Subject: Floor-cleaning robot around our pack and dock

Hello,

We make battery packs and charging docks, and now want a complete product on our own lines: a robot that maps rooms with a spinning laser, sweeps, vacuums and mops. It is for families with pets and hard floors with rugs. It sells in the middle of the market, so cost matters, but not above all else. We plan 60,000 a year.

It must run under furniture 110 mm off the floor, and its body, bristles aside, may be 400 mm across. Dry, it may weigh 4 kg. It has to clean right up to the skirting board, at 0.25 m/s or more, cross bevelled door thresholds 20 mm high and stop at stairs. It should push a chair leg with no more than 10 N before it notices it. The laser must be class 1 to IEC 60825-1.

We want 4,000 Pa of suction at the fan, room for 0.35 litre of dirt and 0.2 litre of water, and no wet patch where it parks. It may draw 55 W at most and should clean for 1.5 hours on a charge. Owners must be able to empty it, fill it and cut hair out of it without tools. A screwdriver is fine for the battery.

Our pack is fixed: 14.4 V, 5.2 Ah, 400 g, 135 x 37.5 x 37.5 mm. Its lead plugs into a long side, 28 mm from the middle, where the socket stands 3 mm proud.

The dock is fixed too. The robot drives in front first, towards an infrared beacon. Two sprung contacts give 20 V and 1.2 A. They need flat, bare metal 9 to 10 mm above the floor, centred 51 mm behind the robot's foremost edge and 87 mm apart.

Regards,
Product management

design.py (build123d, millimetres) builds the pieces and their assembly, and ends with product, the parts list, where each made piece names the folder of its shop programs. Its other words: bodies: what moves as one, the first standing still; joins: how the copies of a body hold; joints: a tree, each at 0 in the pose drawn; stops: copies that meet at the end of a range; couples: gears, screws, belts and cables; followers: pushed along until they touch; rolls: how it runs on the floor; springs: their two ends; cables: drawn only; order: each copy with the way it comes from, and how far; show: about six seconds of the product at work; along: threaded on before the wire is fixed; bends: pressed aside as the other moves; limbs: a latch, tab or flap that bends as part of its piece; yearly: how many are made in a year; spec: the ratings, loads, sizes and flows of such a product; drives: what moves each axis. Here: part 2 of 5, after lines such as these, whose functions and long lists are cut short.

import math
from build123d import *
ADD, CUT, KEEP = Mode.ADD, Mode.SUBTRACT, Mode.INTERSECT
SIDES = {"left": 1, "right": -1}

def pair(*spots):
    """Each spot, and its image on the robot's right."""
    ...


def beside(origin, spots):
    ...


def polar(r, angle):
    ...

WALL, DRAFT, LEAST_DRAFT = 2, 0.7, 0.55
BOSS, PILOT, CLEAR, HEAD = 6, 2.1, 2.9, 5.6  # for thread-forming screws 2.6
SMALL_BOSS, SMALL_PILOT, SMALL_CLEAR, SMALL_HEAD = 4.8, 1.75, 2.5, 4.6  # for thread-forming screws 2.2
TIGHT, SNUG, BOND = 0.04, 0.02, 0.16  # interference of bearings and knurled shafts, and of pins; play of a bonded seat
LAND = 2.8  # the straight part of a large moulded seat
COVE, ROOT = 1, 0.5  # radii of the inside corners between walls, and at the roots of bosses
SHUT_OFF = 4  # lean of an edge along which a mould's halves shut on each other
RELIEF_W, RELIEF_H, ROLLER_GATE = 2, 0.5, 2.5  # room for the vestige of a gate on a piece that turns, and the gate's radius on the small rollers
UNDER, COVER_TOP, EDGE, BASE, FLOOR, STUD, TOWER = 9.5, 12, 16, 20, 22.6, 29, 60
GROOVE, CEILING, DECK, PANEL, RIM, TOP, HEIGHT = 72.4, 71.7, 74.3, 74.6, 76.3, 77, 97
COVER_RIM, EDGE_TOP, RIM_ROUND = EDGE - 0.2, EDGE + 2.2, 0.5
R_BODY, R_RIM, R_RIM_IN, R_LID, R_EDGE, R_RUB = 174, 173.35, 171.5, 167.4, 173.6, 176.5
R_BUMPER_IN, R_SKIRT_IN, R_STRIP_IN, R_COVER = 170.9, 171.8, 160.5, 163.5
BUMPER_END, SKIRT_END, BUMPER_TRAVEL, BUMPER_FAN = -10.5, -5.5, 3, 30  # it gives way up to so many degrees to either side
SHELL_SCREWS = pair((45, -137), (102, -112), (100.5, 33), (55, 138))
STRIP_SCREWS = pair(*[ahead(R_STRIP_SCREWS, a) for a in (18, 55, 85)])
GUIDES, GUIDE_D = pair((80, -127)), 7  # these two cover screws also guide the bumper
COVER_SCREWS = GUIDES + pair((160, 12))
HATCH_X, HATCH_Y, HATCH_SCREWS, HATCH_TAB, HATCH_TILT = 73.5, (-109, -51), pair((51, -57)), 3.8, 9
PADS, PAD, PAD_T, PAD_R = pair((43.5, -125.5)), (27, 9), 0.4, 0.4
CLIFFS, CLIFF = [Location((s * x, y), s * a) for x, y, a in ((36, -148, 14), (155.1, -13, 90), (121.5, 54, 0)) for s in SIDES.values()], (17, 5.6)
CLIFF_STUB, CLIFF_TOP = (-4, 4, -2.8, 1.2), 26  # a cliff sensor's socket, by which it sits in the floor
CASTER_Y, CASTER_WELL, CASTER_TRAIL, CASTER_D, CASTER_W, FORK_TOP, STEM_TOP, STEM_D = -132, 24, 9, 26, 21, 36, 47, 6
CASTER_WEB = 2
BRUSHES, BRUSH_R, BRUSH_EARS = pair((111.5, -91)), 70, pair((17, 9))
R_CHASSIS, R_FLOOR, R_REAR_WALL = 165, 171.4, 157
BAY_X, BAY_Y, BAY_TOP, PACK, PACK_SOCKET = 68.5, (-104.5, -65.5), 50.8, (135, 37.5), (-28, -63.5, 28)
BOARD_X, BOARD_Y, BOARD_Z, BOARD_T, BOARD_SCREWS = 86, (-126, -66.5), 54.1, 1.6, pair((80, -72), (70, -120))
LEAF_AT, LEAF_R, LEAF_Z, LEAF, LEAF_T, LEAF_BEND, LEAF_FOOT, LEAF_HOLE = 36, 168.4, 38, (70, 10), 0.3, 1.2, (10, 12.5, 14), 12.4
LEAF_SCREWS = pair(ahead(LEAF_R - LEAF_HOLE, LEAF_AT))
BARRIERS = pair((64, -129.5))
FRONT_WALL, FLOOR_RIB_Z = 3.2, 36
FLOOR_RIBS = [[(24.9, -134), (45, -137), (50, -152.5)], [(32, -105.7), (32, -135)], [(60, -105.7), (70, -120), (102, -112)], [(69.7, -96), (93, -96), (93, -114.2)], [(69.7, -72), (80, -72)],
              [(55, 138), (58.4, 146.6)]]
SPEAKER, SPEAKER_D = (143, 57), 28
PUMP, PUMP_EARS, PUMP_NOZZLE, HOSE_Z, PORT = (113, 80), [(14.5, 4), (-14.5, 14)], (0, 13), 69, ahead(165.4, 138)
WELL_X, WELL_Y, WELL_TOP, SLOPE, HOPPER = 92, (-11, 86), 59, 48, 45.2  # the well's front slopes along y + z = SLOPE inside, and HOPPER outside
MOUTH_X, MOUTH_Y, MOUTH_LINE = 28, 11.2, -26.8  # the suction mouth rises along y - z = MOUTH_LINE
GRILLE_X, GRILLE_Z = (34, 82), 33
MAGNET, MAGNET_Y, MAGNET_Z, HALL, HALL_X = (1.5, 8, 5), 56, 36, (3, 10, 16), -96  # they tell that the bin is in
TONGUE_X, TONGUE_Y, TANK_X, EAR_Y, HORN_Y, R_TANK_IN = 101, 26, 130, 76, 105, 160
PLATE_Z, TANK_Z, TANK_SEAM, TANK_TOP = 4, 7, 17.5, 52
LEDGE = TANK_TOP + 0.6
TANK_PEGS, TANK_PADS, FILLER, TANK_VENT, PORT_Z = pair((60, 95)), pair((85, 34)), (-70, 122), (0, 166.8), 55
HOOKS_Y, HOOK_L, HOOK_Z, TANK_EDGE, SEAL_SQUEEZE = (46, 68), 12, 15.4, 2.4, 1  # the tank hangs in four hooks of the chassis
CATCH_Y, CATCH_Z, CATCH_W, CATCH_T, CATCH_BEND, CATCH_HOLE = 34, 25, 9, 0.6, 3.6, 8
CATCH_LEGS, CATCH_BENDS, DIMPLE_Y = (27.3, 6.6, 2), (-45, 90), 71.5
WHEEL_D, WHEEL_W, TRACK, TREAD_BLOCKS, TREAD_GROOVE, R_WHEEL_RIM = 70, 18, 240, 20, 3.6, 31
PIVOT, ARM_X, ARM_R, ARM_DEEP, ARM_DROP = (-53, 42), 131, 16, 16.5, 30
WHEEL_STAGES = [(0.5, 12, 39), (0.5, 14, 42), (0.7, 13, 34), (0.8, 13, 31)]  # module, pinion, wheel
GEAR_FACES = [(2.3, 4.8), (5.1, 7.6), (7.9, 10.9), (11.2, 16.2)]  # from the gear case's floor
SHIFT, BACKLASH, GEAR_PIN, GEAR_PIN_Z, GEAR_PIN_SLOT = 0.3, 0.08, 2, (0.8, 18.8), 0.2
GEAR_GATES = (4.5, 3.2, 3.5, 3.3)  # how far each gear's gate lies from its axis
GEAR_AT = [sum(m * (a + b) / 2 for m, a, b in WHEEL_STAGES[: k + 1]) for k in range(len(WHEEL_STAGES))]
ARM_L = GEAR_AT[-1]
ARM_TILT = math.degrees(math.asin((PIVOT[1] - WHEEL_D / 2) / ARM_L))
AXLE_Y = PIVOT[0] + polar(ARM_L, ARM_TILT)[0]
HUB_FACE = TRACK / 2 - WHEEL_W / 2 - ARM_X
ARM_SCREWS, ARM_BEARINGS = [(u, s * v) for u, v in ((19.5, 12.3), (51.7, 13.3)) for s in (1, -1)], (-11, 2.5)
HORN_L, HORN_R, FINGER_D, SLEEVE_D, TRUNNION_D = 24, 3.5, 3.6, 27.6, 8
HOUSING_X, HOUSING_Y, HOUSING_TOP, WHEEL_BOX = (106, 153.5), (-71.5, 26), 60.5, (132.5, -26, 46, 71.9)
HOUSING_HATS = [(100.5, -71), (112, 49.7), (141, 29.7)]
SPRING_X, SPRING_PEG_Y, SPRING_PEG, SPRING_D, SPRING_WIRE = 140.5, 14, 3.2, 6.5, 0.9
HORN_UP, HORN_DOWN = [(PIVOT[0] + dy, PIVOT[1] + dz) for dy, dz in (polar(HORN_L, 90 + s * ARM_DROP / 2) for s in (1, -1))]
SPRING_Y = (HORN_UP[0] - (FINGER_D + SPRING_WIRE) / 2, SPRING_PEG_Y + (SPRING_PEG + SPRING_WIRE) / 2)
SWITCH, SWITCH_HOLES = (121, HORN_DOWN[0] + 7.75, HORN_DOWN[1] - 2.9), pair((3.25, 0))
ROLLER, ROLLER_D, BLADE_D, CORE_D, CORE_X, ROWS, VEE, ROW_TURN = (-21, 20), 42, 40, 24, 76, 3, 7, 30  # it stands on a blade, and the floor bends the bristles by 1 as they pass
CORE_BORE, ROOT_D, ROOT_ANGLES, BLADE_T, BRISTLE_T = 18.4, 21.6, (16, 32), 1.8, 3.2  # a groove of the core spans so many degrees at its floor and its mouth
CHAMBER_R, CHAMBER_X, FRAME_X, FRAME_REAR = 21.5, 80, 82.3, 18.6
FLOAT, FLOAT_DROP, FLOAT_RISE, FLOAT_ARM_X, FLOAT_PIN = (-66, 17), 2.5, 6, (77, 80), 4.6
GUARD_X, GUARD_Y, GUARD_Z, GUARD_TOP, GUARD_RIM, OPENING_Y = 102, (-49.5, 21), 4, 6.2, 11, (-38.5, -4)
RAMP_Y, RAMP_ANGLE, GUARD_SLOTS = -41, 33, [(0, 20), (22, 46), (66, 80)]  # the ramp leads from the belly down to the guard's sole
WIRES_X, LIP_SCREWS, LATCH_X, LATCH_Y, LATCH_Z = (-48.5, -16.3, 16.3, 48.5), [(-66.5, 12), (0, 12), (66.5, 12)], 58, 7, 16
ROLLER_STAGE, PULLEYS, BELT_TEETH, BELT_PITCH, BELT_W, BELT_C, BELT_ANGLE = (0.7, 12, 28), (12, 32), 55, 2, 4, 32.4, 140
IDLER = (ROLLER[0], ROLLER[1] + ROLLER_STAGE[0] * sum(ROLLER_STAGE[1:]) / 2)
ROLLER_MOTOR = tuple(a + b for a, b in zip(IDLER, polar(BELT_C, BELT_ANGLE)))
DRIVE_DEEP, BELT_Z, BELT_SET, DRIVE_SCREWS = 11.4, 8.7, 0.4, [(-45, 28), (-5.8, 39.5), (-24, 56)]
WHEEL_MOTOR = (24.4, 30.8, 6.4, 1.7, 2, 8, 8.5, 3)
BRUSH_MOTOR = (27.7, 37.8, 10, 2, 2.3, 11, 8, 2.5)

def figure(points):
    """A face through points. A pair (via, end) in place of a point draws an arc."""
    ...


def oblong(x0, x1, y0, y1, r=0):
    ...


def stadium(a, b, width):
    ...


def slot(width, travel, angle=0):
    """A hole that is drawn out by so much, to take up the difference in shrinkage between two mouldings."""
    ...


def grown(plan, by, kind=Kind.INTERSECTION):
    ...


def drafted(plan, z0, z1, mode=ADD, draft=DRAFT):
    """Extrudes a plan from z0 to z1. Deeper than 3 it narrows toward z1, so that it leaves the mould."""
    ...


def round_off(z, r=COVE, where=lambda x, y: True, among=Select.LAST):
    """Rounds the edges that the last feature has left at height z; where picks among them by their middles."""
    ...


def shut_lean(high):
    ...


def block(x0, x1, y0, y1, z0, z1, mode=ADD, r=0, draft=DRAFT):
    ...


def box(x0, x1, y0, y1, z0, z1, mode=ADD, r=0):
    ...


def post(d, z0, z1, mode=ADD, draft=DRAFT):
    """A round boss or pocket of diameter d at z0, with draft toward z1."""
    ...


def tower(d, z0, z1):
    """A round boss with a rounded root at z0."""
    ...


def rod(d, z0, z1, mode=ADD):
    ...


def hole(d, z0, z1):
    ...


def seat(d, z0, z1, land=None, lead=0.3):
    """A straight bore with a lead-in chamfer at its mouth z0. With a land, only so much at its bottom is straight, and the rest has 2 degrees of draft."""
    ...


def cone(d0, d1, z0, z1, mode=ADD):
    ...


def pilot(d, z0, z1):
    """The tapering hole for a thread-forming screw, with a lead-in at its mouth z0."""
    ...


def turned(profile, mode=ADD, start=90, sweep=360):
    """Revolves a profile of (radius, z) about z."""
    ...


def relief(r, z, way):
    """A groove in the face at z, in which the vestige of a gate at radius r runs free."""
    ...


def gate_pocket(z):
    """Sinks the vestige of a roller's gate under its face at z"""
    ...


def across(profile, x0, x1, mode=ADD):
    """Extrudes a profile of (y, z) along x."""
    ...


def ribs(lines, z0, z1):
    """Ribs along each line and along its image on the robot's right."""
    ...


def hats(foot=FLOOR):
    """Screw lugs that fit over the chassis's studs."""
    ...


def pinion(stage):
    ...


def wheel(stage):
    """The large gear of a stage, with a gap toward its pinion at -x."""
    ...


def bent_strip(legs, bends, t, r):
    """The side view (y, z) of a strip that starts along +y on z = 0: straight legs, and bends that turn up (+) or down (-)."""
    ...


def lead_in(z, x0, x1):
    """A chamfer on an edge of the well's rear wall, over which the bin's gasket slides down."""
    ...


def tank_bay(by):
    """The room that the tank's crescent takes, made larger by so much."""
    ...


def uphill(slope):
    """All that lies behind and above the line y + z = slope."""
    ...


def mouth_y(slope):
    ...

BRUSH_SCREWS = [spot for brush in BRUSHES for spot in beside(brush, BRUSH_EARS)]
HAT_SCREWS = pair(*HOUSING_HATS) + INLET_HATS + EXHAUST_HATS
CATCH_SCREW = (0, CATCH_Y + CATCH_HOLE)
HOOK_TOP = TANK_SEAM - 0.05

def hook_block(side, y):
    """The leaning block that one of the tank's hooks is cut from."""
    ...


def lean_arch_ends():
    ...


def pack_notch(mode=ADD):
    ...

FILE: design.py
def make_chassis():
    with BuildPart() as chassis:
        with BuildSketch() as floor:
            Circle(R_FLOOR)
            add(oblong(-200, 200, -200, SKIRT_END + 3), mode=CUT)
            with Locations((0, BUMPER_TRAVEL)):
                Circle(R_CHASSIS)
            add(oblong(-HOUSING_X[1], HOUSING_X[1], *HOUSING_Y, 6))
            add(oblong(-GUARD_X - 1.5, GUARD_X + 1.5, BAY_Y[1] + 3.5, SLOPE - BASE - 2, 2), mode=CUT)  # roller module
            for s in SIDES.values():  # wheel and arm
                add(oblong(s * (HOUSING_X[0] + 3), s * ARM_X, -36.5, WHEEL_BOX[2] - WALL), mode=CUT)
                add(oblong(s * (ARM_X - 1), s * (HOUSING_X[1] - 2.5), PIVOT[0] - 3, HOUSING_Y[1] - WALL), mode=CUT)
        drafted(floor.sketch, BASE, FLOOR)
        with BuildSketch() as front:  # wall behind the bumper
            with Locations((0, BUMPER_TRAVEL)):
                Circle(R_CHASSIS)
                Circle(R_CHASSIS - FRONT_WALL, mode=CUT)
            add(oblong(-200, 200, -80, 200), mode=CUT)
        drafted(front.sketch, FLOOR, CEILING - 0.2, draft=LEAST_DRAFT)
        round_off(FLOOR, where=lambda x, y: math.isclose(BUMPER_TRAVEL - y, R_CHASSIS - FRONT_WALL))
        with Locations((0, BUMPER_TRAVEL)):
            with Locations(*[Rot(0, 0, s * a) for a in (11, 28, 47, 56) for s in SIDES.values()]):
                block(-1, 1, 1 - R_CHASSIS, 6 - R_CHASSIS, FLOOR, 56)
        block(-15, 15, -170, -150, CEILING, FLOOR, CUT)  # room for the caster well and the leads of the front sensors
        with Locations(*BARRIERS):
            block(-3.4, 3.4, -30, -12, CEILING, STUD - 4, CUT)
        with Locations(*beside((0, BUMPER_TRAVEL - 0.4), STRIP_SCREWS[2:])):
            post(10.2, CEILING, BASE, CUT)  # room for the bumper's bosses when it moves sideways
        with Locations(*[Rot(0, 0, s * LEAF_AT) for s in SIDES.values()]):
            block(-LEAF_FOOT[0] / 2 - 0.6, LEAF_FOOT[0] / 2 + 0.6, -170, -150, CEILING, LEAF_Z, CUT)
            block(-BOSS / 2, BOSS / 2, -161, LEAF_HOLE - LEAF_R, FLOOR, LEAF_Z - 1)
        with BuildSketch() as arch:  # wall and ledge round the tank
            add(tank_bay(WALL))
            Circle(R_FLOOR - 0.6, mode=KEEP)
        drafted(arch.sketch, FLOOR, LEDGE + WALL)
        drafted(tank_bay(0), BASE, LEDGE, CUT)
        round_off(LEDGE, where=lambda x, y: math.hypot(x, y) < R_FLOOR - 2.5)
        lean_arch_ends()
        round_off(FLOOR, where=lambda x, y: y > HORN_Y - 4 and math.hypot(x, y) < R_FLOOR - 2.5 and abs(x) < TANK_X, among=Select.ALL)
        with Locations(PORT):
            rod(11.6, LEDGE + WALL, PORT_Z + WALL)
            hole(9, TANK_TOP, PORT_Z)
            seat(6, PORT_Z, PORT_Z + WALL)
        # Battery bay and caster well
        with BuildPart():
            block(-BAY_X - WALL, BAY_X + WALL, BAY_Y[0] - WALL, BAY_Y[1] + WALL, FLOOR, BAY_TOP + WALL, r=4)
            round_off(BAY_TOP + WALL, COVE + WALL)
            with Locations((0, CASTER_Y)):
                post(2 * (CASTER_WELL + WALL), FLOOR, FORK_TOP + 3)
                block(-17, 17, 0, BAY_Y[0] - CASTER_Y - 1, FLOOR, FORK_TOP + 3)
                tower(STEM_D + 5, FORK_TOP + 3, STEM_TOP)
        round_off(FLOOR)
        ribs(FLOOR_RIBS, FLOOR, FLOOR_RIB_Z)
        with BuildPart(mode=CUT):
            with Locations((0, CASTER_Y)):
                post(2 * CASTER_WELL, BASE, FORK_TOP + 1)
                block(-15, 15, 0, BAY_Y[0] - CASTER_Y - WALL, BASE, FORK_TOP + 1, r=2)
        round_off(FORK_TOP + 1)
        with Locations((0, CASTER_Y)):
            rod(STEM_D + 5, FORK_TOP + 1, FORK_TOP + 0.05)
            seat(STEM_D + 0.2, FORK_TOP + 0.05, STEM_TOP)
        block(-BAY_X, BAY_X, *BAY_Y, BASE, BAY_TOP, CUT, r=2)
        round_off(BAY_TOP)
        pack_notch(CUT)  # the pack comes down with its lead plugged in
        with Locations(*HATCH_SCREWS):  # the hatch's screws go into lugs on the bay's wall
            wall = BAY_Y[1] + WALL - 0.5 - HATCH_SCREWS[0][1]
            box(-5.5, 5.5, wall, BOSS / 2 + 0.4, BASE, FLOOR)
            with Locations(*pair((4.4, 0))):
                with BuildPart(mode=Mode.PRIVATE) as gusset:
                    block(-0.9, 0.9, wall, BOSS / 2, FLOOR, STUD - 1)
                    across([(wall, FLOOR), (BOSS / 2, FLOOR), (wall, STUD - 1)], -1, 1, KEEP)
                add(gusset.part)
            post(BOSS + 0.5, BASE, COVER_TOP)
            pilot(PILOT, COVER_TOP, BASE + 0.5)
        # Bin well: a hopper that bridges the roller
        with BuildPart():
            block(-WELL_X - 2.3, WELL_X + 2.3, WELL_Y[0] - 2.3, WELL_Y[1] + 2.3, BASE, WELL_TOP, r=6)
            across(uphill(HOPPER), -200, 200, KEEP)
        round_off(FLOOR, where=lambda x, y: y > SLOPE - BASE)
        with BuildPart(mode=CUT):
            block(-WELL_X, WELL_X, *WELL_Y, WELL_TOP, FLOOR, r=4, draft=LEAST_DRAFT)
            across(uphill(SLOPE), -200, 200, KEEP)
            round_off(FLOOR, among=Select.ALL)
        with Locations((0, mouth_y(SLOPE - 1.4))):
            box(-MOUTH_X, MOUTH_X, -MOUTH_Y / 2, MOUTH_Y / 2, BASE, WELL_TOP, CUT, r=3)
        block(*GRILLE_X, WELL_Y[1] - 2, WELL_Y[1] + 4, WELL_TOP, GRILLE_Z, CUT)
        lead_in(GRILLE_Z, GRILLE_X[0] + 0.4, GRILLE_X[1] - 0.4)
        with Locations(*pair((WELL_X - 1, 36), (WELL_X - 1, 76))):
            block(-2.4, 2.4, -1, 1, FLOOR, WELL_TOP - 3)  # ribs that guide the bin
        with Locations(*[(HALL_X, MAGNET_Y + s * (HALL[1] / 2 + 0.85)) for s in (1, -1)]):
            box(-HALL[0] / 2, HALL[0], -0.75, 0.75, FLOOR, FLOOR + 3)  # they locate the bin sensor
        with Locations((HALL_X, MAGNET_Y)):
            box(-HALL[0] / 2, HALL[0] / 2 + 0.05, -HALL[1] / 2 - 0.1, HALL[1] / 2 + 0.1, FLOOR, FLOOR + COVE, CUT)  # its seat in the well's rounded root
        for s in SIDES.values():  # hooks under the tank's edges, each below a window, with a lead-in at its rear end
            lean, outer = shut_lean(BASE - HOOK_TOP), TONGUE_X + TANK_EDGE + 0.3
            for y in HOOKS_Y:
                front, rear = y - HOOK_L / 2, y + HOOK_L / 2
                box(s * (TONGUE_X + 0.4 - lean), s * outer, front - lean, rear + lean, BASE, FLOOR, CUT)
                with BuildPart():
                    hook_block(s, y)
                    across([(front - 1, BASE), (front - 1, HOOK_TOP), (rear - 2, HOOK_TOP), (rear + 1, HOOK_TOP - 1.5), (rear + 1, BASE)], s * TONGUE_X, s * outer, CUT)
        with Locations((0, DIMPLE_Y)):
            box(-CATCH_W / 2 - 1, CATCH_W / 2 + 1, -7, 6, BASE, FLOOR, CUT)  # nose of the tank catch
        with Locations(CATCH_SCREW):
            box(-CATCH_W / 2, CATCH_W / 2, -2.2, 2.2, FLOOR, CATCH_Z)
            for s in SIDES.values():  # the leaf's tail bears on two ribs
                box(s * (CATCH_W / 2 - 1.5), s * CATCH_W / 2, -CATCH_HOLE, 0, FLOOR, CATCH_Z)
            hole(SMALL_PILOT, BASE, CATCH_Z)
        # Saddles of the wheel arms
        for x, width, top, d in ((HOUSING_X[0], 24, 33, SLEEVE_D), (HOUSING_X[1] - 2.4, 8, 39.3, TRUNNION_D)):
            with Locations(*pair((x + 1.2, PIVOT[0]))):
                block(-1.2, 1.2, -width / 2, width / 2, FLOOR, top)
                with Locations(Plane.YZ.shift_origin((0, 0, PIVOT[1]))):
                    hole(d + 0.3, -2, 2)
        # Screw towers, studs and bosses
        x, y = SHELL_SCREWS[4]
        for s in SIDES.values():  # the towers beside the well are joined to it
            block(s * (WELL_X + 0.8), s * x, y - 4, y + 4, FLOOR, WELL_TOP - 0.5)
        with Locations(*SHELL_SCREWS):
            tower(9.9, FLOOR, TOWER)
        for s in SIDES.values():
            block(s * (WELL_X + 2.2), s * x, y - 2.3, y + 2.3, BASE, WELL_TOP - 3, CUT, r=1)
        with Locations(*SHELL_SCREWS):
            post(HEAD + 0.9, BASE, TOWER - WALL, CUT)
            hole(CLEAR, TOWER - WALL, TOWER)
        for spots, top in ((BOARD_SCREWS, BOARD_Z), (LEAF_SCREWS, LEAF_Z)):
            with Locations(*spots):
                tower(BOSS + 0.9, FLOOR, top)
                pilot(PILOT, top, top - 8.5)
                post(3.6, BASE, top - 10, CUT)
        for spots, stud in ((HAT_SCREWS, post), (BRUSH_SCREWS + BARRIERS + beside(PUMP, PUMP_EARS), tower)):  # the hats reach down to the floor
            with Locations(*spots):
                stud(BOSS, FLOOR, STUD)
                pilot(PILOT, STUD, BASE + 1.2)
        with Locations(*GUIDES):
            rod(GUIDE_D + 5, BASE, EDGE_TOP + 0.2)
        with Locations(*COVER_SCREWS):
            rod(GUIDE_D, EDGE_TOP + 0.2, COVER_RIM)
            post(GUIDE_D + 0.1, EDGE_TOP + 0.2, FLOOR + 1.5)
            pilot(PILOT, COVER_RIM, FLOOR + 0.3)
        with Locations(*pair((160, -30))):
            rod(3, BASE, EDGE_TOP + 0.2)  # holds the bumper's ends down
        with Locations(*pair((FLOAT_ARM_X[1] + 2.7, FLOAT[0]))):
            box(-2, 2, -2.2, 2.2, BASE, FLOAT[1] + FLOAT_PIN / 2 + 0.15)  # closes the roller frame's pivot
        with Locations(*PADS):
            hole(9, BASE, FLOOR)  # passes the plug of the charging pad's lead
            for s in SIDES.values():  # a rib backs each flange of the pad, and a tongue grips its side
                block(s * 8, s * (PAD[0] / 2 + 3.1), -1.1, 1.1, BASE, COVER_TOP + PAD_T)
                box(s * 8.2, s * (PAD[0] / 2 - PAD_T + SNUG), -0.95, 0.95, COVER_TOP + PAD_T, UNDER + 0.7)
        with Locations(*CLIFFS):
            drafted(grown(oblong(*CLIFF_STUB, 1), -SNUG), BASE, FLOOR, CUT)
        with Locations(*BRUSHES):
            seat(8.3, FLOOR, BASE)
        with Locations(SPEAKER):
            tower(SPEAKER_D + 3.2, FLOOR, FLOOR + 6)
            seat(SPEAKER_D + 0.1, FLOOR + 6, FLOOR + 3.5)
            post(SPEAKER_D - 3, FLOOR + 3.5, FLOOR, CUT)
            round_off(FLOOR)
    return chassis.part


def swung(spot, angle):
    """Where a spot (y, z) of the roller frame gets to when it floats up by so many degrees."""
    y, z = spot[0] - FLOAT[0], spot[1] - FLOAT[1]
    return beside(FLOAT, [polar(math.hypot(y, z), math.degrees(math.atan2(z, y)) + angle)])[0]


def brush_dish(mode, lift):
    turned([(0, UNDER - 1), (37 + lift, UNDER - 1), (37 + lift, UNDER + lift - 0.1), (29 + lift, UNDER + lift + 2.5), (0, UNDER + lift + 2.5)], mode)


def tank_opening(mode=ADD):
    with BuildSketch() as plan:
        add(grown(tank_plan(), 0.4))
        add(oblong(-TANK_X - 0.4, TANK_X + 0.4, HORN_Y - 10, 200))
    drafted(plan.sketch, BASE + 0.1, UNDER - 0.1, mode, draft=LEAST_DRAFT)


EDGE_END = [(SKIRT_END - shut_lean(BASE - COVER_RIM), COVER_RIM), (SKIRT_END, BASE)]  # the leaning front ends of the black edge


def make_bottom_cover():
    dish = [(R_COVER - 2.2, EDGE - 1.9), (R_COVER - 4.3, COVER_TOP), (0, COVER_TOP), (0, UNDER), (R_COVER - 3.5, UNDER), (R_COVER, UNDER + 3.5)]
    with BuildPart() as cover:
        turned([*dish, (R_COVER, COVER_RIM), (R_COVER - 2.2, COVER_RIM)])
        with BuildPart():  # the black edge under the rear skirt
            turned([(R_COVER - 2.2, COVER_RIM), (R_COVER, COVER_RIM), (R_COVER + 0.2, EDGE), (R_EDGE - 0.8, EDGE), (R_EDGE - 0.05, EDGE + 0.8), (R_EDGE, BASE), (R_EDGE - 2, BASE),
                    (R_EDGE - 2, EDGE_TOP), (R_COVER - 2.15, EDGE_TOP)], start=-90)
            across([(-200, BASE), (-200, COVER_RIM), *EDGE_END], -200, 200, CUT)
        with BuildPart():  # dishes of the side brushes, from inside
            with Locations(*BRUSHES):
                brush_dish(ADD, WALL)
            turned([(0, UNDER + 1), (R_COVER - 4, UNDER + 1), (R_COVER - 1, UNDER + 4), (R_COVER - 1, EDGE), (0, EDGE)], KEEP)
        with Locations(*BRUSHES):
            brush_dish(CUT, 0)
            post(26.6, UNDER + 4, BASE)
            post(23, UNDER + 2, EDGE - 2.1, CUT)
            post(23, BASE, EDGE - 0.3, CUT)
            hole(12.6, EDGE - 2.1, EDGE)  # this web keeps the drive on its shaft
        with BuildSketch() as openings:
            add(oblong(-HATCH_X - 0.25, HATCH_X + 0.25, HATCH_Y[0] - 0.25, -40, 4))
            with Locations((0, CASTER_Y)):
                Circle(CASTER_WELL + 1.5, mode=CUT)
            add(oblong(-GUARD_X - 2.2, GUARD_X + 2.2, HATCH_Y[1] + 0.5, GUARD_Y[1] + 1.6, 2))
            for s in SIDES.values():
                add(oblong(s * (HOUSING_X[0] + 3.5), s * ARM_X, HATCH_Y[1] + 1, WHEEL_BOX[2] - 1))
                add(oblong(s * (ARM_X - 1), s * (HOUSING_X[1] - 2.5), HATCH_Y[1] + 1, HOUSING_Y[1] - WALL))
        drafted(openings.sketch, UNDER, COVER_TOP, CUT)
        with Locations(*STRIP_SCREWS[:4]):  # scallops and steps in the front rim
            post(15, UNDER, EDGE, CUT)
        with Locations(*[Rot(0, 0, s * a) for a in (27, 63.5) for s in SIDES.values()]):
            block(-8.5, 8.5, -170, 1.1 - R_COVER, UNDER, EDGE, CUT)
        with BuildPart():  # wall that guides the tank's tongue
            drafted(grown(tank_plan(), TANK_EDGE), UNDER + 1, HOOK_Z - 0.25)
            block(-140, 140, GUARD_Y[1] + 1.6, EAR_Y + 18, UNDER, EDGE + 3, KEEP)
            rod(2 * R_COVER - 3, UNDER, BASE, KEEP)
        tank_opening(CUT)
        with Locations((0, CASTER_Y)):
            post(2 * CASTER_WELL + 3, COVER_TOP, BASE)
            post(2 * CASTER_WELL, UNDER, BASE, CUT)
        for s in SIDES.values():  # seat of the roller frame, and the stop that it hangs on when the robot is lifted
            block(s * (FLOAT_ARM_X[1] + 0.25), s * (FLOAT_ARM_X[1] + 5), FLOAT[0] - 4.6, FLOAT[0] + 4.6, COVER_TOP, BASE)
            front, rear = [swung((y, FLOAT[1] - FLOAT_PIN / 2), -FLOAT_DROP) for y in (-55, -51.5)]
            across([(front[0], COVER_TOP), front, rear, (rear[0], COVER_TOP)], s * FLOAT_ARM_X[0], s * (FLOAT_ARM_X[1] + 3))
            r = FLOAT_PIN / 2 + 0.15
            with Locations((0, *FLOAT)):
                across([(-r - 0.05, 4), (-r, 0), ((0, -r), (r, 0)), (r + 0.05, 4)], s * FLOAT_ARM_X[1], s * (FLOAT_ARM_X[1] + 6), CUT)
        for spot in COVER_SCREWS:
            with Locations(spot):
                post(9.6, UNDER + 1.5, COVER_RIM if spot in GUIDES else EDGE + 0.5)
        with Locations(*COVER_SCREWS):
            rod(GUIDE_D + 0.5, COVER_RIM, EDGE_TOP + 0.5, CUT)
            post(HEAD, UNDER, COVER_RIM - WALL, CUT)
            hole(CLEAR, UNDER, COVER_RIM)
        with Locations(*PADS):
            box(-PAD[0] / 2 - 3, PAD[0] / 2 + 3, -PAD[1] / 2 - 3, PAD[1] / 2 + 3, UNDER, UNDER + 0.5, CUT, r=2.5)
            box(-PAD[0] / 2 - 0.1, PAD[0] / 2 + 0.1, -PAD[1] / 2 - 0.1, PAD[1] / 2 + 0.1, UNDER, COVER_TOP, CUT)
        with Locations(*CLIFFS):
            box(-CLIFF[0] / 2 - 0.1, CLIFF[0] / 2 + 0.1, -CLIFF[1] / 2 - 0.1, CLIFF[1] / 2 + 0.1, UNDER, COVER_TOP, CUT)
            box(-CLIFF[0] / 2 - 1.3, CLIFF[0] / 2 + 1.3, -CLIFF[1] / 2 - 0.1, CLIFF[1] / 2 + 0.1, COVER_TOP, COVER_TOP + 2.9, CUT)
    return cover.part


def make_battery_hatch():
    with BuildPart() as hatch:
        with BuildSketch() as plan:
            add(oblong(-HATCH_X, HATCH_X, *HATCH_Y, 3.8))
            with Locations((0, CASTER_Y)):
                Circle(CASTER_WELL + 1.75, mode=CUT)
        drafted(plan.sketch, UNDER, COVER_TOP)
        box(-34, 34, HATCH_Y[1] - 13, HATCH_Y[1], COVER_TOP, COVER_TOP + WALL)
        box(-32, 32, HATCH_Y[1] - 11, HATCH_Y[1], UNDER, COVER_TOP + 0.2, CUT)  # finger room for pulling the guard off
        box(-42, 42, -102, -66, UNDER, UNDER + 0.2, CUT, r=2)  # field for the rating label
        with Locations(*pair((50, HATCH_Y[0]))):
            box(-8, 8, -HATCH_TAB, 4, COVER_TOP, COVER_TOP + WALL)  # tabs
        with Locations(*HATCH_SCREWS):
            hole(HEAD, UNDER, UNDER + 0.8)
            hole(CLEAR, UNDER, COVER_TOP)
    return hatch.part


PAD_LEGS = (PAD[0] / 2 - PAD_R - PAD_T, COVER_TOP - (UNDER - 0.2) - 2 * PAD_R - PAD_T, 3)


def make_charging_pad():
    with BuildPart() as pad:
        across(bent_strip(PAD_LEGS, (90, -90), PAD_T, PAD_R), -PAD[1] / 2, PAD[1] / 2)
        mirror(about=Plane.XZ)
    return pad.part


def make_caster_fork():
    with BuildPart() as fork:
        turned([(0, 6), (11, 6), ((18.6, 9), (21.7, 16)), (22, FORK_TOP), (20, FORK_TOP), (19.7, 16), ((17.2, 10.4), (11, 8)), (0, 8)])
        with BuildPart():  # wheel arch
            block(-CASTER_W / 2 - 2.8, CASTER_W / 2 + 2.8, -7.6, 30, 6, 29.2, r=3)
            turned([(0, 7), (11, 7), ((17.9, 9.7), (20.7, 16)), (21, FORK_TOP), (0, FORK_TOP)], KEEP)
        fillet([edge for edge in fork.edges(Select.NEW) if (edge @ 0.5).Z < 12], COVE)
        post(STEM_D + 5, 29, FORK_TOP)
        round_off(29.2)
        with BuildPart(mode=CUT):
            block(-CASTER_W / 2 - 0.8, CASTER_W / 2 + 0.8, -5.5, 30, 5, 27.2, r=1.5)
            round_off(27.2, 0.8)  # clears the stem's head
        seat(STEM_D - 2 * TIGHT, 27.2, FORK_TOP, land=5.8)
        with Locations(Plane.YZ.shift_origin((0, CASTER_TRAIL, CASTER_D / 2))):
            hole(3 - SNUG, -25, 25)
    return fork.part


def make_caster_roller():
    with BuildPart() as roller:
        r, w = CASTER_D / 2, CASTER_W / 2
        turned([(1.6, -4), (1.68, -w - 0.2), (3.4, -w - 0.2), (3.6, -CASTER_WEB / 2), (r - 3.2, -CASTER_WEB / 2), (r - 3.05, -w), (r - 1.5, -w), ((r, 0), (r - 1.5, w)), (r - 3.05, w), (r - 3.2, CASTER_WEB / 2),
                (3.6, CASTER_WEB / 2), (3.4, w + 0.2), (1.68, w + 0.2), (1.6, 4)])
        fillet(roller.edges().filter_by(GeomType.CIRCLE).filter_by_position(Axis.Z, -CASTER_WEB, CASTER_WEB), COVE)
        gate_pocket(w + 0.2)
    return roller.part


STEM_R = STEM_D / 2 - 0.01
STEM = [(0, 26), (4.4, 26), (4.4, 27.2), (STEM_R, 27.2), (STEM_R, STEM_TOP + 2.4), (STEM_R - 0.4, STEM_TOP + 2.8), (0, STEM_TOP + 2.8)]
STEM_GROOVE = (5, STEM_TOP + 0.2, STEM_TOP + 0.95)  # for an E-clip DIN 6799 5


def make_caster_stem():
    """Knurled where it is pressed into the fork"""
    with BuildPart() as stem:
        turned(STEM)
        hole(STEM_D + 1, *STEM_GROOVE[1:])
        rod(*STEM_GROOVE)
    return stem.part


# ---------------------------------------------------------------- wheel modules (z runs outward from the gear case's floor, x from pivot to axle)

HORN = polar(HORN_L, 90 + ARM_DROP / 2 + ARM_TILT)


def arm_plan(less=0):
    return stadium((0.5, 0), (ARM_L, 0), 2 * (ARM_R - less))


def make_gear_case_left():
    can, _, boss, _, _, _, circle, thread = WHEEL_MOTOR
    sleeve = HOUSING_X[0] + 3.1 - ARM_X
    with BuildPart() as case:
        drafted(arm_plan(), ARM_DEEP, 0)
        drafted(stadium(polar(ARM_R - 2, 110), HORN, 2 * HORN_R), ARM_DEEP, ARM_DEEP - 3)
        drafted(arm_plan(WALL), ARM_DEEP, WALL, CUT)
        round_off(WALL)
        with Locations((GEAR_AT[0], 0)):
            relief(GEAR_GATES[0], WALL, -1)
        with Locations(HORN):
            post(FINGER_D, ARM_DEEP - 3, -7, draft=LEAST_DRAFT)  # takes the spring and trips the drop switch
        post(SLEEVE_D + 2.2, 0, sleeve, draft=LEAST_DRAFT)  # sleeve round the motor, the inner journal
        post(SLEEVE_D + 0.05, sleeve, sleeve - 4.6, draft=LEAST_DRAFT)
        post(can + 0.65, sleeve - 4.6, 0, CUT, draft=LEAST_DRAFT)
        round_off(0, 0.8)  # less than the round of the motor's can
        hole(boss + 0.1, 0, WALL)
        with Locations((0, circle), (0, -circle)):
            hole(thread + 0.3, 0, WALL)
        for u, (low, _) in zip(GEAR_AT[:-1], GEAR_FACES):
            with Locations((u, 0)):
                post(4.8, WALL, low - 0.15)
                hole(GEAR_PIN - SNUG, GEAR_PIN_Z[0], low)
        with Locations(*ARM_SCREWS):
            post(SMALL_BOSS + 0.3, WALL, ARM_DEEP)
            pilot(SMALL_PILOT, ARM_DEEP, 4)
        with Locations((ARM_L, 0)):
            rod(30.8, 0, -3)  # dust rim
            hole(27.4, 0, -3)
            round_off(0)
            post(14.8, 0, ARM_BEARINGS[0])
            round_off(0)
            post(14.8, WALL, ARM_BEARINGS[1] + 5)
            round_off(WALL)
            post(9.7, ARM_BEARINGS[1], ARM_BEARINGS[0] + 5, CUT)
            seat(11 - TIGHT, ARM_BEARINGS[0], ARM_BEARINGS[0] + 5)  # seats for two bearings 685
            seat(11 - TIGHT, ARM_BEARINGS[1] + 5, ARM_BEARINGS[1])
    return case.part


def make_gear_case_right():
    with BuildPart() as case:
        add(make_gear_case_left().mirror(Plane.XZ))
    return case.part

def make_gear_cover():
    top = ARM_DEEP + WALL
    with BuildPart() as cover:
        drafted(arm_plan(), ARM_DEEP, top)
        rod(TRUNNION_D + 4, top, top + 1.4)
        rod(TRUNNION_D, top + 1.4, top + 4)
        post(TRUNNION_D - 3.4, ARM_DEEP, top + 2.2, CUT)
        with Locations(*[(u, 0) for u in GEAR_AT[:-1]]):  # blind holes shut the pins in
            rod(4.6, top, top + 1.2)
        with Locations((GEAR_AT[2], 0)):  # the pin that bears most locates the cover
            hole(GEAR_PIN + 0.05, 0, GEAR_PIN_Z[1] + 0.1)
        for u, (_, high) in zip(GEAR_AT[:2], GEAR_FACES[1:]):  # the others end in slots, whose flanks take the driving force
            tip, end = high + 0.35, GEAR_PIN_Z[1] + 0.1
            mouth = GEAR_PIN + 0.05 + 2 * (end - tip) * math.tan(math.radians(LEAST_DRAFT))
            with Locations((u, 0)):
                post(4.4, ARM_DEEP, tip)
                drafted(slot(mouth, GEAR_PIN_SLOT), tip, end, CUT, LEAST_DRAFT)
        for u, r in zip(GEAR_AT[2:], GEAR_GATES[2:]):
            with Locations((u, 0)):
                relief(r, ARM_DEEP, 1)
        with Locations(*ARM_SCREWS):
            hole(SMALL_HEAD - 0.2, top, top - 0.9)
            hole(SMALL_CLEAR, ARM_DEEP, top)
    return cover.part


def make_motor_pinion():
    with BuildPart() as part:
        drafted(pinion(WHEEL_STAGES[0]), WALL + 0.2, GEAR_FACES[0][1] + 1.6, draft=0)
        hole(WHEEL_MOTOR[4] - TIGHT, 0, 10)
    return part.part


def cluster_gear(k):
    """The wheel of one stage with the pinion of the next"""
    with BuildPart() as part:
        drafted(wheel(WHEEL_STAGES[k]), *GEAR_FACES[k], draft=0)
        drafted(pinion(WHEEL_STAGES[k + 1]), GEAR_FACES[k][1], GEAR_FACES[k + 1][1] + 0.15, draft=0)
        hole(GEAR_PIN + 0.15, 0, ARM_DEEP)
    return part.part


def make_first_gear():
    return cluster_gear(0)


def make_second_gear():
    return cluster_gear(1)


def make_third_gear():
    return cluster_gear(2)


def make_axle_gear():
    low, high = GEAR_FACES[-1]
    with BuildPart() as part:
        drafted(wheel(WHEEL_STAGES[-1]), low, high, draft=0)
        turned([(4.4, high), (9.2, high), (9.1, high - 2.6), (4.5, high - 2.6)], CUT)
        rod(8.8, low, low - 2.9)
        rod(6.6, low - 2.9, ARM_BEARINGS[1] + 5)
        seat(AXLE_TIP - 1.25 * TIGHT, ARM_BEARINGS[1] + 5, high, land=5.6)
    return part.part


AXLE_HEX, AXLE_HEAD, AXLE_D, AXLE_TIP, AXLE_STEP = 8, 3, 4.99, 4.5, ARM_BEARINGS[1] + 4.6
AXLE = [(0, HUB_FACE), (4.65, HUB_FACE), (4.65, HUB_FACE + AXLE_HEAD), (AXLE_D / 2, HUB_FACE + AXLE_HEAD), (AXLE_D / 2, AXLE_STEP), (AXLE_TIP / 2, AXLE_STEP + 0.5),
        (AXLE_TIP / 2, ARM_DEEP - 1), (AXLE_TIP / 2 - 0.5, ARM_DEEP - 0.5), (0, ARM_DEEP - 0.5)]


def hexagon(flats):
    return figure([polar(flats / math.sqrt(3), 60 * k) for k in range(6)])


def make_wheel_axle():
    """Its hexagon drives the hub. Its tip is knurled for the gear, and so thin that the crests pass the bearings."""
    with BuildPart() as axle:
        turned(AXLE)
        drafted(hexagon(AXLE_HEX), HUB_FACE, ARM_DEEP, KEEP, draft=0)
    return axle.part


def wheel_rim(mode):
    """The rim with six ribs that key the tyre."""
    post(2 * R_WHEEL_RIM, HUB_FACE, HUB_FACE + WHEEL_W, mode, LEAST_DRAFT)
    with PolarLocations(R_WHEEL_RIM - 0.2, 6):
        post(2.2, HUB_FACE, HUB_FACE + WHEEL_W, mode, LEAST_DRAFT)


def make_wheel_hub():
    web, edge = HUB_FACE + WALL, HUB_FACE + WHEEL_W
    with BuildPart() as hub:
        wheel_rim(ADD)
        post(2 * R_WHEEL_RIM - 3.8, edge, web, CUT, LEAST_DRAFT)
        round_off(web)
        post(36.2, web, edge)  # runs round the gear case's dust rim
        round_off(web)
        post(32.6, edge, web, CUT)
        round_off(web)
        with PolarLocations(0, 6, 30):
            block(17, R_WHEEL_RIM - 1, -0.7, 0.7, web, edge - 4)
        post(13, web, ARM_BEARINGS[0] - 0.7)
        round_off(web)
        rod(6.6, ARM_BEARINGS[0] - 0.7, ARM_BEARINGS[0])
        drafted(hexagon(AXLE_HEX + 0.03), HUB_FACE, HUB_FACE + AXLE_HEAD, CUT)
        hole(AXLE_D - TIGHT, HUB_FACE, 0)
    return hub.part


def make_tyre():
    middle, step, r = HUB_FACE + WHEEL_W / 2, 360 / TREAD_BLOCKS, WHEEL_D / 2
    with BuildPart() as tyre:
        post(WHEEL_D - 3.6, middle, HUB_FACE)
        post(WHEEL_D - 3.6, middle, HUB_FACE + WHEEL_W)
        lug = figure([polar(r - 2.5, -0.34 * step), polar(r, -0.27 * step), ((r, 0), polar(r, 0.27 * step)), polar(r - 2.5, 0.34 * step)])
        for row, edge in ((0, HUB_FACE), (step / 2, HUB_FACE + WHEEL_W)):  # two staggered rows of blocks, with a groove between them
            with PolarLocations(0, TREAD_BLOCKS, row + ARM_TILT):
                drafted(lug, middle + math.copysign(TREAD_GROOVE / 2, edge - middle), edge)
        wheel_rim(CUT)
    return tyre.part


def bearing_notch(d, x, out):
    """The upper half of an arm's bearing, in the side wall at x. Its sides lean, and so does its end outside the wall."""
    r, below = d / 2 + 0.15, PIVOT[1] - FLOOR
    foot, reach = r + shut_lean(below), shut_lean(below + r) - (below + r) * math.tan(math.radians(DRAFT))
    with BuildPart() as notch:
        with Locations((0, *PIVOT)):
            across([(-foot, -below), (-r, 0), ((0, r), (r, 0)), (foot, -below)], x - 4 * out, x + 4 * out)
        block(x - 8 * out, x + reach * out, PIVOT[0] - 30, PIVOT[0] + 30, FLOOR, HOUSING_TOP, KEEP, draft=SHUT_OFF)
    return notch.part


ARM_NOTCHES = [(SLEEVE_D, HOUSING_X[0], -1), (TRUNNION_D, HOUSING_X[1], 1)]
PEG_WINDOW = SPRING_PEG / 2 + shut_lean(HORN_UP[1] - HOUSING_TOP)


def make_wheel_housing_left():
    (x0, x1), (y0, y1), (wheel_x, wheel_y0, wheel_y1, wheel_top) = HOUSING_X, HOUSING_Y, WHEEL_BOX
    roof = HOUSING_TOP - 1.8
    with BuildPart() as housing:
        block(x0, x1, y0, y1, FLOOR, HOUSING_TOP, r=6)
        block(x0, wheel_x, wheel_y0, wheel_y1, FLOOR, wheel_top, r=3)
        block(HOUSING_HATS[0][0], x0 + 5, y0, y0 + 2.4, FLOOR, STUD + WALL)
        with Locations(*HOUSING_HATS):
            hats()
        for x, front, rear, top, r in ((x1, y0, y1, roof, 3.8), (wheel_x, wheel_y0, wheel_y1, WHEEL_D + 0.6, 2)):
            with BuildPart(mode=CUT):
                block(x0 + 2.4, x - WALL, front + WALL, rear - WALL, FLOOR, top, r=r)
                round_off(top)
        add([bearing_notch(*notch) for notch in ARM_NOTCHES], mode=CUT)
        block(ARM_X + 8, x1 - 1, AXLE_Y - 1, AXLE_Y + 1, roof, WHEEL_D / 2 + ARM_R + 0.22)  # the arm bears here under the robot's weight
        stop = HORN_DOWN[0] + HORN_R - 0.05
        box(ARM_X + 12.5, ARM_X + 17.5, HORN_UP[0] - 5, stop, roof, HOUSING_TOP, CUT)
        box(ARM_X - 8, ARM_X + 13, HORN_UP[0] - 3, HORN_UP[0] + 3, roof, HOUSING_TOP, CUT)
        block(ARM_X + 13.2, ARM_X + 18, stop, stop + 2.6, HOUSING_TOP, HORN_DOWN[1] + 2)  # ends the drop
        with Locations((SPRING_X, SPRING_PEG_Y)):  # the spring's peg, between two cheeks and over a window
            r, z = SPRING_PEG / 2, HORN_UP[1]
            with Locations(*pair((4.6, 0))):
                block(-1, 1, -4, 3, HOUSING_TOP, z + 2.4)
            across([(-r, z), ((0, z - 1.3), (r, z)), ((0, z + 1.3), (-r, z))], -4.5, 4.5)
            box(-3.6, 3.6, -PEG_WINDOW, PEG_WINDOW, roof, HOUSING_TOP, CUT)
        with Locations(SWITCH[:2]):
            box(-6, 6, -2, 2, HOUSING_TOP, SWITCH[2])
            with Locations(*SWITCH_HOLES):
                rod(4, roof, roof - 0.6)
                pilot(1.45, SWITCH[2], roof - 0.6)
    return housing.part


def make_wheel_housing_right():
    with BuildPart() as housing:
        add(make_wheel_housing_left().mirror(Plane.YZ))
    return housing.part


def make_wheel_spring():
    length, eye = SPRING_Y[1] - SPRING_Y[0], 4.2
    with BuildPart() as spring:
        rod(SPRING_D, 0, length)
        hole(SPRING_D - 2 * SPRING_WIRE, 0, length)
        with Locations(Plane.XZ):
            with Locations((0, (eye + SPRING_WIRE) / 2), (0, length - (eye + SPRING_WIRE) / 2)):
                hole(eye, -SPRING_D, SPRING_D)  # the hooks' eyes
    return spring.part


# ---------------------------------------------------------------- side brushes

BRUSH_SQUARE, BRUSH_Z, BRUSH_ARM, SHAFT_END = 6.5, 7.5, 22, 15.4


def shaft_plan(less=0):
    """A 4 mm shaft with a flat."""
    r = 2 - less
    return figure([(1.5 - less, -1.3), (1.5 - less, 1.3), ((-r, 0), (1.5 - less, -1.3))])


def make_brush_drive():
    """A square of one bar and two sprung prongs, whose barbs hold the brush until it is pulled with some 14 N."""
    half, tip = BRUSH_SQUARE / 2, BRUSH_Z - 1.5
    with BuildPart() as drive:
        rod(15, EDGE, EDGE + WALL)
        rod(7.4, EDGE + WALL, BASE - 0.3)
        block(-half, half, -half, half, EDGE, tip, r=0.6)
        for s in SIDES.values():
            block(-4, 4, s * 1.1, s * 2.25, tip, SHAFT_END - 1, CUT, draft=LEAST_DRAFT)
            across([(s * y, z) for y, z in ((2.9, tip), (3.1, tip), (3.6, BRUSH_Z - 0.75), (3.6, BRUSH_Z - 0.45), (3.1, BRUSH_Z + 0.05), (2.9, BRUSH_Z + 0.05))], -2, 2)
        drafted(shaft_plan(TIGHT / 2), BASE, SHAFT_END, CUT, draft=0)
        cone(4.5, 4.1, BASE - 0.3, SHAFT_END + LAND, CUT)
    return drive.part


def make_brush_hub():
    half = BRUSH_SQUARE / 2
    with BuildPart() as hub:
        rod(20, BRUSH_Z, BRUSH_Z + WALL)
        drafted(stadium((-BRUSH_ARM, 0), (BRUSH_ARM, 0), 6), BRUSH_Z, BRUSH_Z + WALL)
        post(11.6, BRUSH_Z + WALL, EDGE)
        block(-half - 0.08, half + 0.08, -half - 0.08, half + 0.08, EDGE, BRUSH_Z, CUT, r=0.6)
        with Locations(*pair((BRUSH_ARM, 0))):
            cone(6, 5.6, BRUSH_Z + WALL, BRUSH_Z + LAND)
            hole(3.05, BRUSH_Z, BRUSH_Z + LAND)
    return hub.part


# ---------------------------------------------------------------- main roller

def chamber(r, rear):
    """Section of the roller's chamber: a round crown that runs out in a slope of 45 degrees."""
    y, z = ROLLER
    tangent = (y + polar(r, 45)[0], z + polar(r, 45)[1])
    return [(y - r - 0.2, GUARD_TOP), (y - r, z), ((y, z + r), tangent), (rear - 0.1, sum(tangent) - rear + 0.1), (rear, GUARD_TOP)]


FRAME_SLOPE = sum(ROLLER) + (CHAMBER_R + WALL) * math.sqrt(2)
FRAME_FRONT = ROLLER[0] - CHAMBER_R - WALL - 0.2
SPIGOT_H, SPIGOT_T, CAP_R, CAP_L = 3, 1.6, CORE_D / 2 + 0.25, 7
IDLE_END, LATCH_LIFT = 0.4 - CHAMBER_X, 3.1  # the front latches stand so much higher, on the ramp
LATCHES = [Location((s * LATCH_X, FRAME_FRONT, LATCH_LIFT), 0) for s in SIDES.values()] + [Location((s * FRAME_X, LATCH_Y), s * 90) for s in SIDES.values()]


def below_sole(z):
    """All that lies under the guard's sole and its ramp, raised to z."""
    nose = beside((RAMP_Y, z), [polar(12, 180 - RAMP_ANGLE)])[0]
    return [nose, (RAMP_Y, z), (40, z), (40, -5), (nose[0], -5)]


def keyhole(r):
    """A slot under the roller's axis, open downward."""
    return [(ROLLER[0] - r - 0.2, GUARD_TOP), (ROLLER[0] - r, ROLLER[1]), ((ROLLER[0], ROLLER[1] + r), (ROLLER[0] + r, ROLLER[1])), (ROLLER[0] + r + 0.2, GUARD_TOP)]


def make_roller_frame():
    mouth = mouth_y(FRAME_SLOPE - 1.4)
    with BuildPart() as frame:
        across(chamber(CHAMBER_R + WALL, FRAME_REAR), -FRAME_X, FRAME_X)
        block(-FRAME_X, 120, -80, 60, GUARD_TOP, 60, KEEP)
        for y, z in DRIVE_SCREWS[:2]:
            with BuildPart():  # a boss on a rib
                across([(y - 2.7, z - 9), (y - 2.6, z), ((y, z + 2.6), (y + 2.6, z)), (y + 2.7, z - 9)], FRAME_X - 9, FRAME_X)
                block(FRAME_X - 8, 120, -80, 60, z - 9, 60, KEEP)
        with BuildPart():  # spigot for the bellows
            block(-MOUTH_X - SPIGOT_T - 0.1, MOUTH_X + SPIGOT_T + 0.1, mouth - MOUTH_Y / 2 - SPIGOT_T - 0.1, mouth + MOUTH_Y / 2 + SPIGOT_T + 0.1, BASE, 42, r=4.5, draft=LEAST_DRAFT)
            across(uphill(FRAME_SLOPE + SPIGOT_H), -200, 200, CUT)
        with BuildPart():  # two ribs over the end walls meet the hopper flat at the top of the float
            front, rear = [swung((y, HOPPER - y), -FLOAT_RISE) for y in (9, 17)]
            for s in SIDES.values():
                block(s * (CHAMBER_X - 3), s * (CHAMBER_X - 0.5), front[0] + 0.5, rear[0] - 0.5, COVER_TOP, 30)
            across([front, rear, (rear[0], 0), (front[0], 0)], -200, 200, KEEP)
        with BuildPart(mode=CUT) as room:
            across(chamber(CHAMBER_R, FRAME_REAR - WALL), -CHAMBER_X, CHAMBER_X)
            block(-CHAMBER_X, CHAMBER_X, -80, 60, GUARD_TOP, 60, KEEP)
            fillet([edge for edge in room.edges() if abs((edge @ 0.5).X) > CHAMBER_X - 1 and (edge @ 0.5).Z > GUARD_TOP + 1], COVE)
        across(keyhole(9.5), CHAMBER_X - 1, FRAME_X, CUT)
        across(keyhole(CAP_R + 0.15), -FRAME_X, 1 - CHAMBER_X, CUT)
        with Locations((0, mouth)):
            block(-MOUTH_X - 0.2, MOUTH_X + 0.2, -MOUTH_Y / 2 - 0.2, MOUTH_Y / 2 + 0.2, GUARD_TOP, 42, CUT, r=3, draft=LEAST_DRAFT)
        with Locations(*LATCHES):
            block(-5, 5, -0.93, 1, GUARD_TOP - LATCH_LIFT, LATCH_Z)
        across(below_sole(GUARD_TOP), -200, 200, CUT)
        for s in SIDES.values():  # arms and trunnions on which it floats
            with BuildPart():
                for way in (1, -1):
                    block(s * FLOAT_ARM_X[0], s * FLOAT_ARM_X[1], FLOAT[0] - FLOAT_PIN, FRAME_FRONT + FLOAT_PIN, FLOAT[1], FLOAT[1] + way * FLOAT_PIN)
                across(stadium(FLOAT, (FRAME_FRONT - 0.8, FLOAT[1]), FLOAT_PIN), -200, 200, KEEP)
            with Locations(Plane.YZ.shift_origin((0, *FLOAT))):
                rod(FLOAT_PIN, s * (FLOAT_ARM_X[1] - 1), s * (FLOAT_ARM_X[1] + 4.5))
        with Locations(Plane.YZ):
            with Locations(*DRIVE_SCREWS[:2]):
                pilot(SMALL_PILOT, FRAME_X, FRAME_X - 6.8)
    return frame.part


def drive_plan(r):
    return grown(figure([ROLLER, IDLER, ROLLER_MOTOR]), r, Kind.ARC)


def drive_outline():
    with BuildSketch() as plan:
        add(drive_plan(13.2))
        for spot in DRIVE_SCREWS:
            add(stadium(spot, IDLER, 7))
    return plan.sketch


MOTOR_SCREWS = beside(ROLLER_MOTOR, [polar(BRUSH_MOTOR[6], BELT_ANGLE + a) for a in (90, -90)])


def make_drive_case():
    """Belt and gear case on the roller frame's end"""
    with BuildPart() as case:
        drafted(drive_outline(), DRIVE_DEEP, 0)
        drafted(drive_plan(11.4), DRIVE_DEEP, WALL, CUT)
        with Locations(ROLLER):
            cone(18.6, 18.4, 0, -3)
            cone(13.1, 13.3, -3, -2, CUT)
            seat(15 - TIGHT, WALL, -2, LAND)  # seat for a bearing 6700
        with Locations(IDLER):
            hole(3 - TIGHT, 0, WALL)
        for spot, d in ((ROLLER_MOTOR, BRUSH_MOTOR[2] + 0.1), *[(spot, BRUSH_MOTOR[7] + 0.3) for spot in MOTOR_SCREWS]):  # the motor slides to tension the belt
            drafted(stadium(*beside(spot, [polar(s * BELT_SET, BELT_ANGLE) for s in (1, -1)]), d), 0, WALL, CUT)
        with Locations(*DRIVE_SCREWS[:2]):
            post(SMALL_CLEAR + 0.3, DRIVE_DEEP, 0, CUT)
        with Locations(DRIVE_SCREWS[2]):
            pilot(SMALL_PILOT, DRIVE_DEEP, WALL)
    return case.part


def make_drive_cover():
    with BuildPart() as cover:
        drafted(drive_outline(), DRIVE_DEEP, DRIVE_DEEP + 1.8)
        with Locations(ROLLER):
            rod(10.4, DRIVE_DEEP + 1.8, DRIVE_DEEP + 4.6)
            seat(7 - TIGHT, DRIVE_DEEP, DRIVE_DEEP + 3)  # seat for a bearing 683
            hole(5.4, DRIVE_DEEP, DRIVE_DEEP + 3.5)
        with Locations(IDLER):
            rod(6.4, DRIVE_DEEP + 1.8, DRIVE_DEEP + 3.8)
            hole(3.03, DRIVE_DEEP, DRIVE_DEEP + 2.7)  # carries the far end of the idler's pin, and shuts it in
            hole(7.4, DRIVE_DEEP, DRIVE_DEEP + RELIEF_H)  # room for the vestige of the idler's gate
        with Locations(*DRIVE_SCREWS):
            hole(SMALL_CLEAR, DRIVE_DEEP, DRIVE_DEEP + 2)
    return cover.part


BELT_R = [n * BELT_PITCH / (2 * math.pi) for n in PULLEYS]
BELT_SLANT = math.asin((BELT_R[0] - BELT_R[1]) / BELT_C)
BELT_RUN = BELT_C * math.cos(BELT_SLANT)
BELT_LAND, BELT_BACK, BELT_TOOTH = 0.254, 0.376, [(0.216, 0.706), (0.481, 0.471), (0.68, 0)]  # round-tooth belt of 2 mm pitch


def pulley(k, turn):
    """Grooves for the toothed belt on the motor's pulley (0) or the idler (1), in step with the belt's teeth."""
    r, teeth = BELT_R[k] - BELT_LAND, PULLEYS[k]
    first = turn + 90 - math.degrees(BELT_SLANT + (BELT_PITCH / 2 - k * BELT_RUN) / BELT_R[k])
    step, points = 360 / teeth, []
    for n in range(teeth):
        middle = first + n * step
        points += [polar(r, middle - 0.38 * step), (polar(r - 0.78, middle), polar(r, middle + 0.38 * step))]
    return figure(points)


def make_motor_pulley():
    with BuildPart() as part:
        drafted(pulley(0, BELT_ANGLE + 180), BELT_Z - 2.3, BELT_Z + 2.3, draft=0)
        rod(9.6, BELT_Z - 2.3, BELT_Z - 3.3)
        rod(5.6, BELT_Z - 3.3, WALL + 0.6)
        hole(BRUSH_MOTOR[4] - TIGHT, 0, DRIVE_DEEP)
    return part.part


def make_idler():
    """The belt's large pulley with the pinion of the gear stage"""
    with BuildPart() as part:
        with Locations(Rot(0, 0, -90)):
            drafted(pinion(ROLLER_STAGE), WALL + 0.15, BELT_Z - 2.3, draft=0)
        drafted(pulley(1, BELT_ANGLE + 180), BELT_Z - 2.3, DRIVE_DEEP - 0.2, draft=0)
        turned([(3.4, DRIVE_DEEP), (7.4, DRIVE_DEEP), (7.3, BELT_Z - 0.3), (3.5, BELT_Z - 0.3)], CUT)
        hole(3.15, 0, DRIVE_DEEP)
    return part.part


DRIVE_SQUARE, STUB_END, STUB_DRAFT, SOCKET_DEEP = 7.2, -13, 2, 8.6


def make_roller_gear():
    """Its square stub drives the roller"""
    half = DRIVE_SQUARE / 2
    with BuildPart() as part:
        with Locations(Rot(0, 0, -90)):
            drafted(wheel(ROLLER_STAGE), WALL + 0.6, BELT_Z - 2.6, draft=0)
        rod(11.4, WALL, WALL + 0.6)
        rod(10 + TIGHT / 2, WALL, -2.3)  # journal for a bearing 6700
        block(-half, half, -half, half, -2.3, STUB_END, r=1, draft=STUB_DRAFT)
        turned([(3.2, STUB_END), (5.2, STUB_END + 2.6), (5.2, STUB_END)], CUT)  # lead-in
        post(4.8, BELT_Z - 2.6, DRIVE_DEEP - 0.5)
        hole(3 - SNUG, 0, DRIVE_DEEP)
        post(3.55, STUB_END, WALL + 0.6, CUT)
    return part.part


def vee_plan(thick):
    """A row as seen from outside the roller: x round it, y along it."""
    return figure([(t + side * thick / 2, z) for side, way in ((1, 1), (-1, -1)) for t, z in ((VEE, -CORE_X), (-VEE, 0), (VEE, CORE_X))[::way]])


def row_root(less=0):
    """The section of a groove, led along the V. Its flanks lean so far that any of the mould's four jaws can leave it."""
    floor, mouth = [Vector(*polar(d / 2, angle / 2 - less)) for d, angle in zip((ROOT_D, CORE_D), ROOT_ANGLES)]
    inner, outer = floor - (mouth - floor) / 4, mouth + (mouth - floor) / 4
    flank, twist = [(inner.X, inner.Y), (outer.X, outer.Y), (CORE_D / 2 + 2, outer.Y)], math.degrees(math.asin(2 * VEE / CORE_D))
    section = figure(flank + [(x, -y) for x, y in flank[::-1]]).rotate(Axis.Z, -twist)
    half = Solid.extrude_linear_with_rotation(section, (0, 0, 0), (0, 0, CORE_X), 2 * twist)
    with BuildPart(mode=Mode.PRIVATE) as root:
        add([half, half.mirror(Plane.XY)])
        hole(ROOT_D, -CORE_X - 1, CORE_X + 1)
    return root.part


def make_roller_core():
    """Blades and bristle rows are rooted in its six V-shaped grooves."""
    groove = row_root()
    with BuildPart() as core:
        rod(CORE_D, -CORE_X, CORE_X)
        with PolarLocations(0, 2 * ROWS):
            add(groove, mode=CUT)
        for s in SIDES.values():
            post(CORE_BORE, s * CORE_X, 0, CUT, LEAST_DRAFT)
    return core.part


def roller_plug():
    """A flange with a spigot that is bonded into the core's end at z = 0."""
    rod(CORE_D, 0, 1.6)
    post(CORE_BORE - 0.05, 0, -9)


def make_drive_plug():
    """Its socket takes most of the stub, and tapers as that does"""
    half, flats = DRIVE_SQUARE / 2 + 0.02, 7.5
    with BuildPart() as plug:
        roller_plug()
        relief((CORE_BORE + CORE_D) / 4, 0, 1)  # for the core's gate
        with BuildPart(mode=CUT):  # four flats keep its wall even
            box(-CORE_D, CORE_D, -CORE_D, CORE_D, 0, -9)
            block(-flats, flats, -flats, flats, 0, -9, CUT)
        block(-half, half, -half, half, 1.6, 1.6 - SOCKET_DEEP, CUT, r=1, draft=STUB_DRAFT)
        cone(2 * half + 1.6, 2 * half - 0.4, 1.6, 0.6, CUT)
    return plug.part


def make_idle_plug():
    with BuildPart() as plug:
        roller_plug()
        post(CORE_BORE - 3.4, -9, 0, CUT)
        post(7, 0, -10)
        hole(3 - SNUG, 1.6, -10)
        post(3.4, -10, -6.4, CUT)
    return plug.part


def roller_row(thick, d):
    """A V-shaped row that stands along +x on a foot that fills its groove. It is notched for the guard's wires."""
    foot = row_root(less=0.3)
    with BuildPart() as row:
        add(foot)
        rod(CORE_D, -CORE_X - 1, CORE_X + 1, KEEP)
        with BuildPart():
            with Locations(Plane.YZ):
                drafted(vee_plan(thick), 0, ROLLER_D, draft=0)
            rod(d, -CORE_X, CORE_X, KEEP)
            hole(CORE_D - 0.4, -CORE_X, CORE_X)
        for x in WIRES_X:
            turned([(13.2, x - 1.1), (ROLLER_D, x - 1.6), (ROLLER_D, x + 1.6), (13.2, x + 1.1)], CUT, start=180)
    return row.part


def make_roller_blade():
    return roller_row(BLADE_T, BLADE_D)


def make_bearing_cap():
    """Drops into the frame's idle end and stands on the guard. With the guard off it slides outward, and the roller comes off its stub"""
    foot = GUARD_TOP - ROLLER[1]
    plan = figure([(-CAP_R, foot), (CAP_R, foot), (CAP_R, 0), ((0, CAP_R), (-CAP_R, 0))])
    with BuildPart() as cap:
        drafted(plan, 0, 1.5)
        drafted(plan, 0, -CAP_L)
        drafted(grown(plan, -1.7), -CAP_L, 0, CUT)
        round_off(0, 0.8)
        post(10.8, 0, -CAP_L)
        round_off(0, 0.8)
        seat(7 + BOND, -CAP_L, -3.5)  # seat for a bearing 683
        post(5.4, -3.5, 1.5, CUT)
    return cap.part


def latch_taper(top, mode=ADD):
    """The leaning room under a latch's barb."""
    block(-4.5, 4.5, -2.5, 2.2, GUARD_Z - LATCH_LIFT, top, mode, draft=SHUT_OFF)
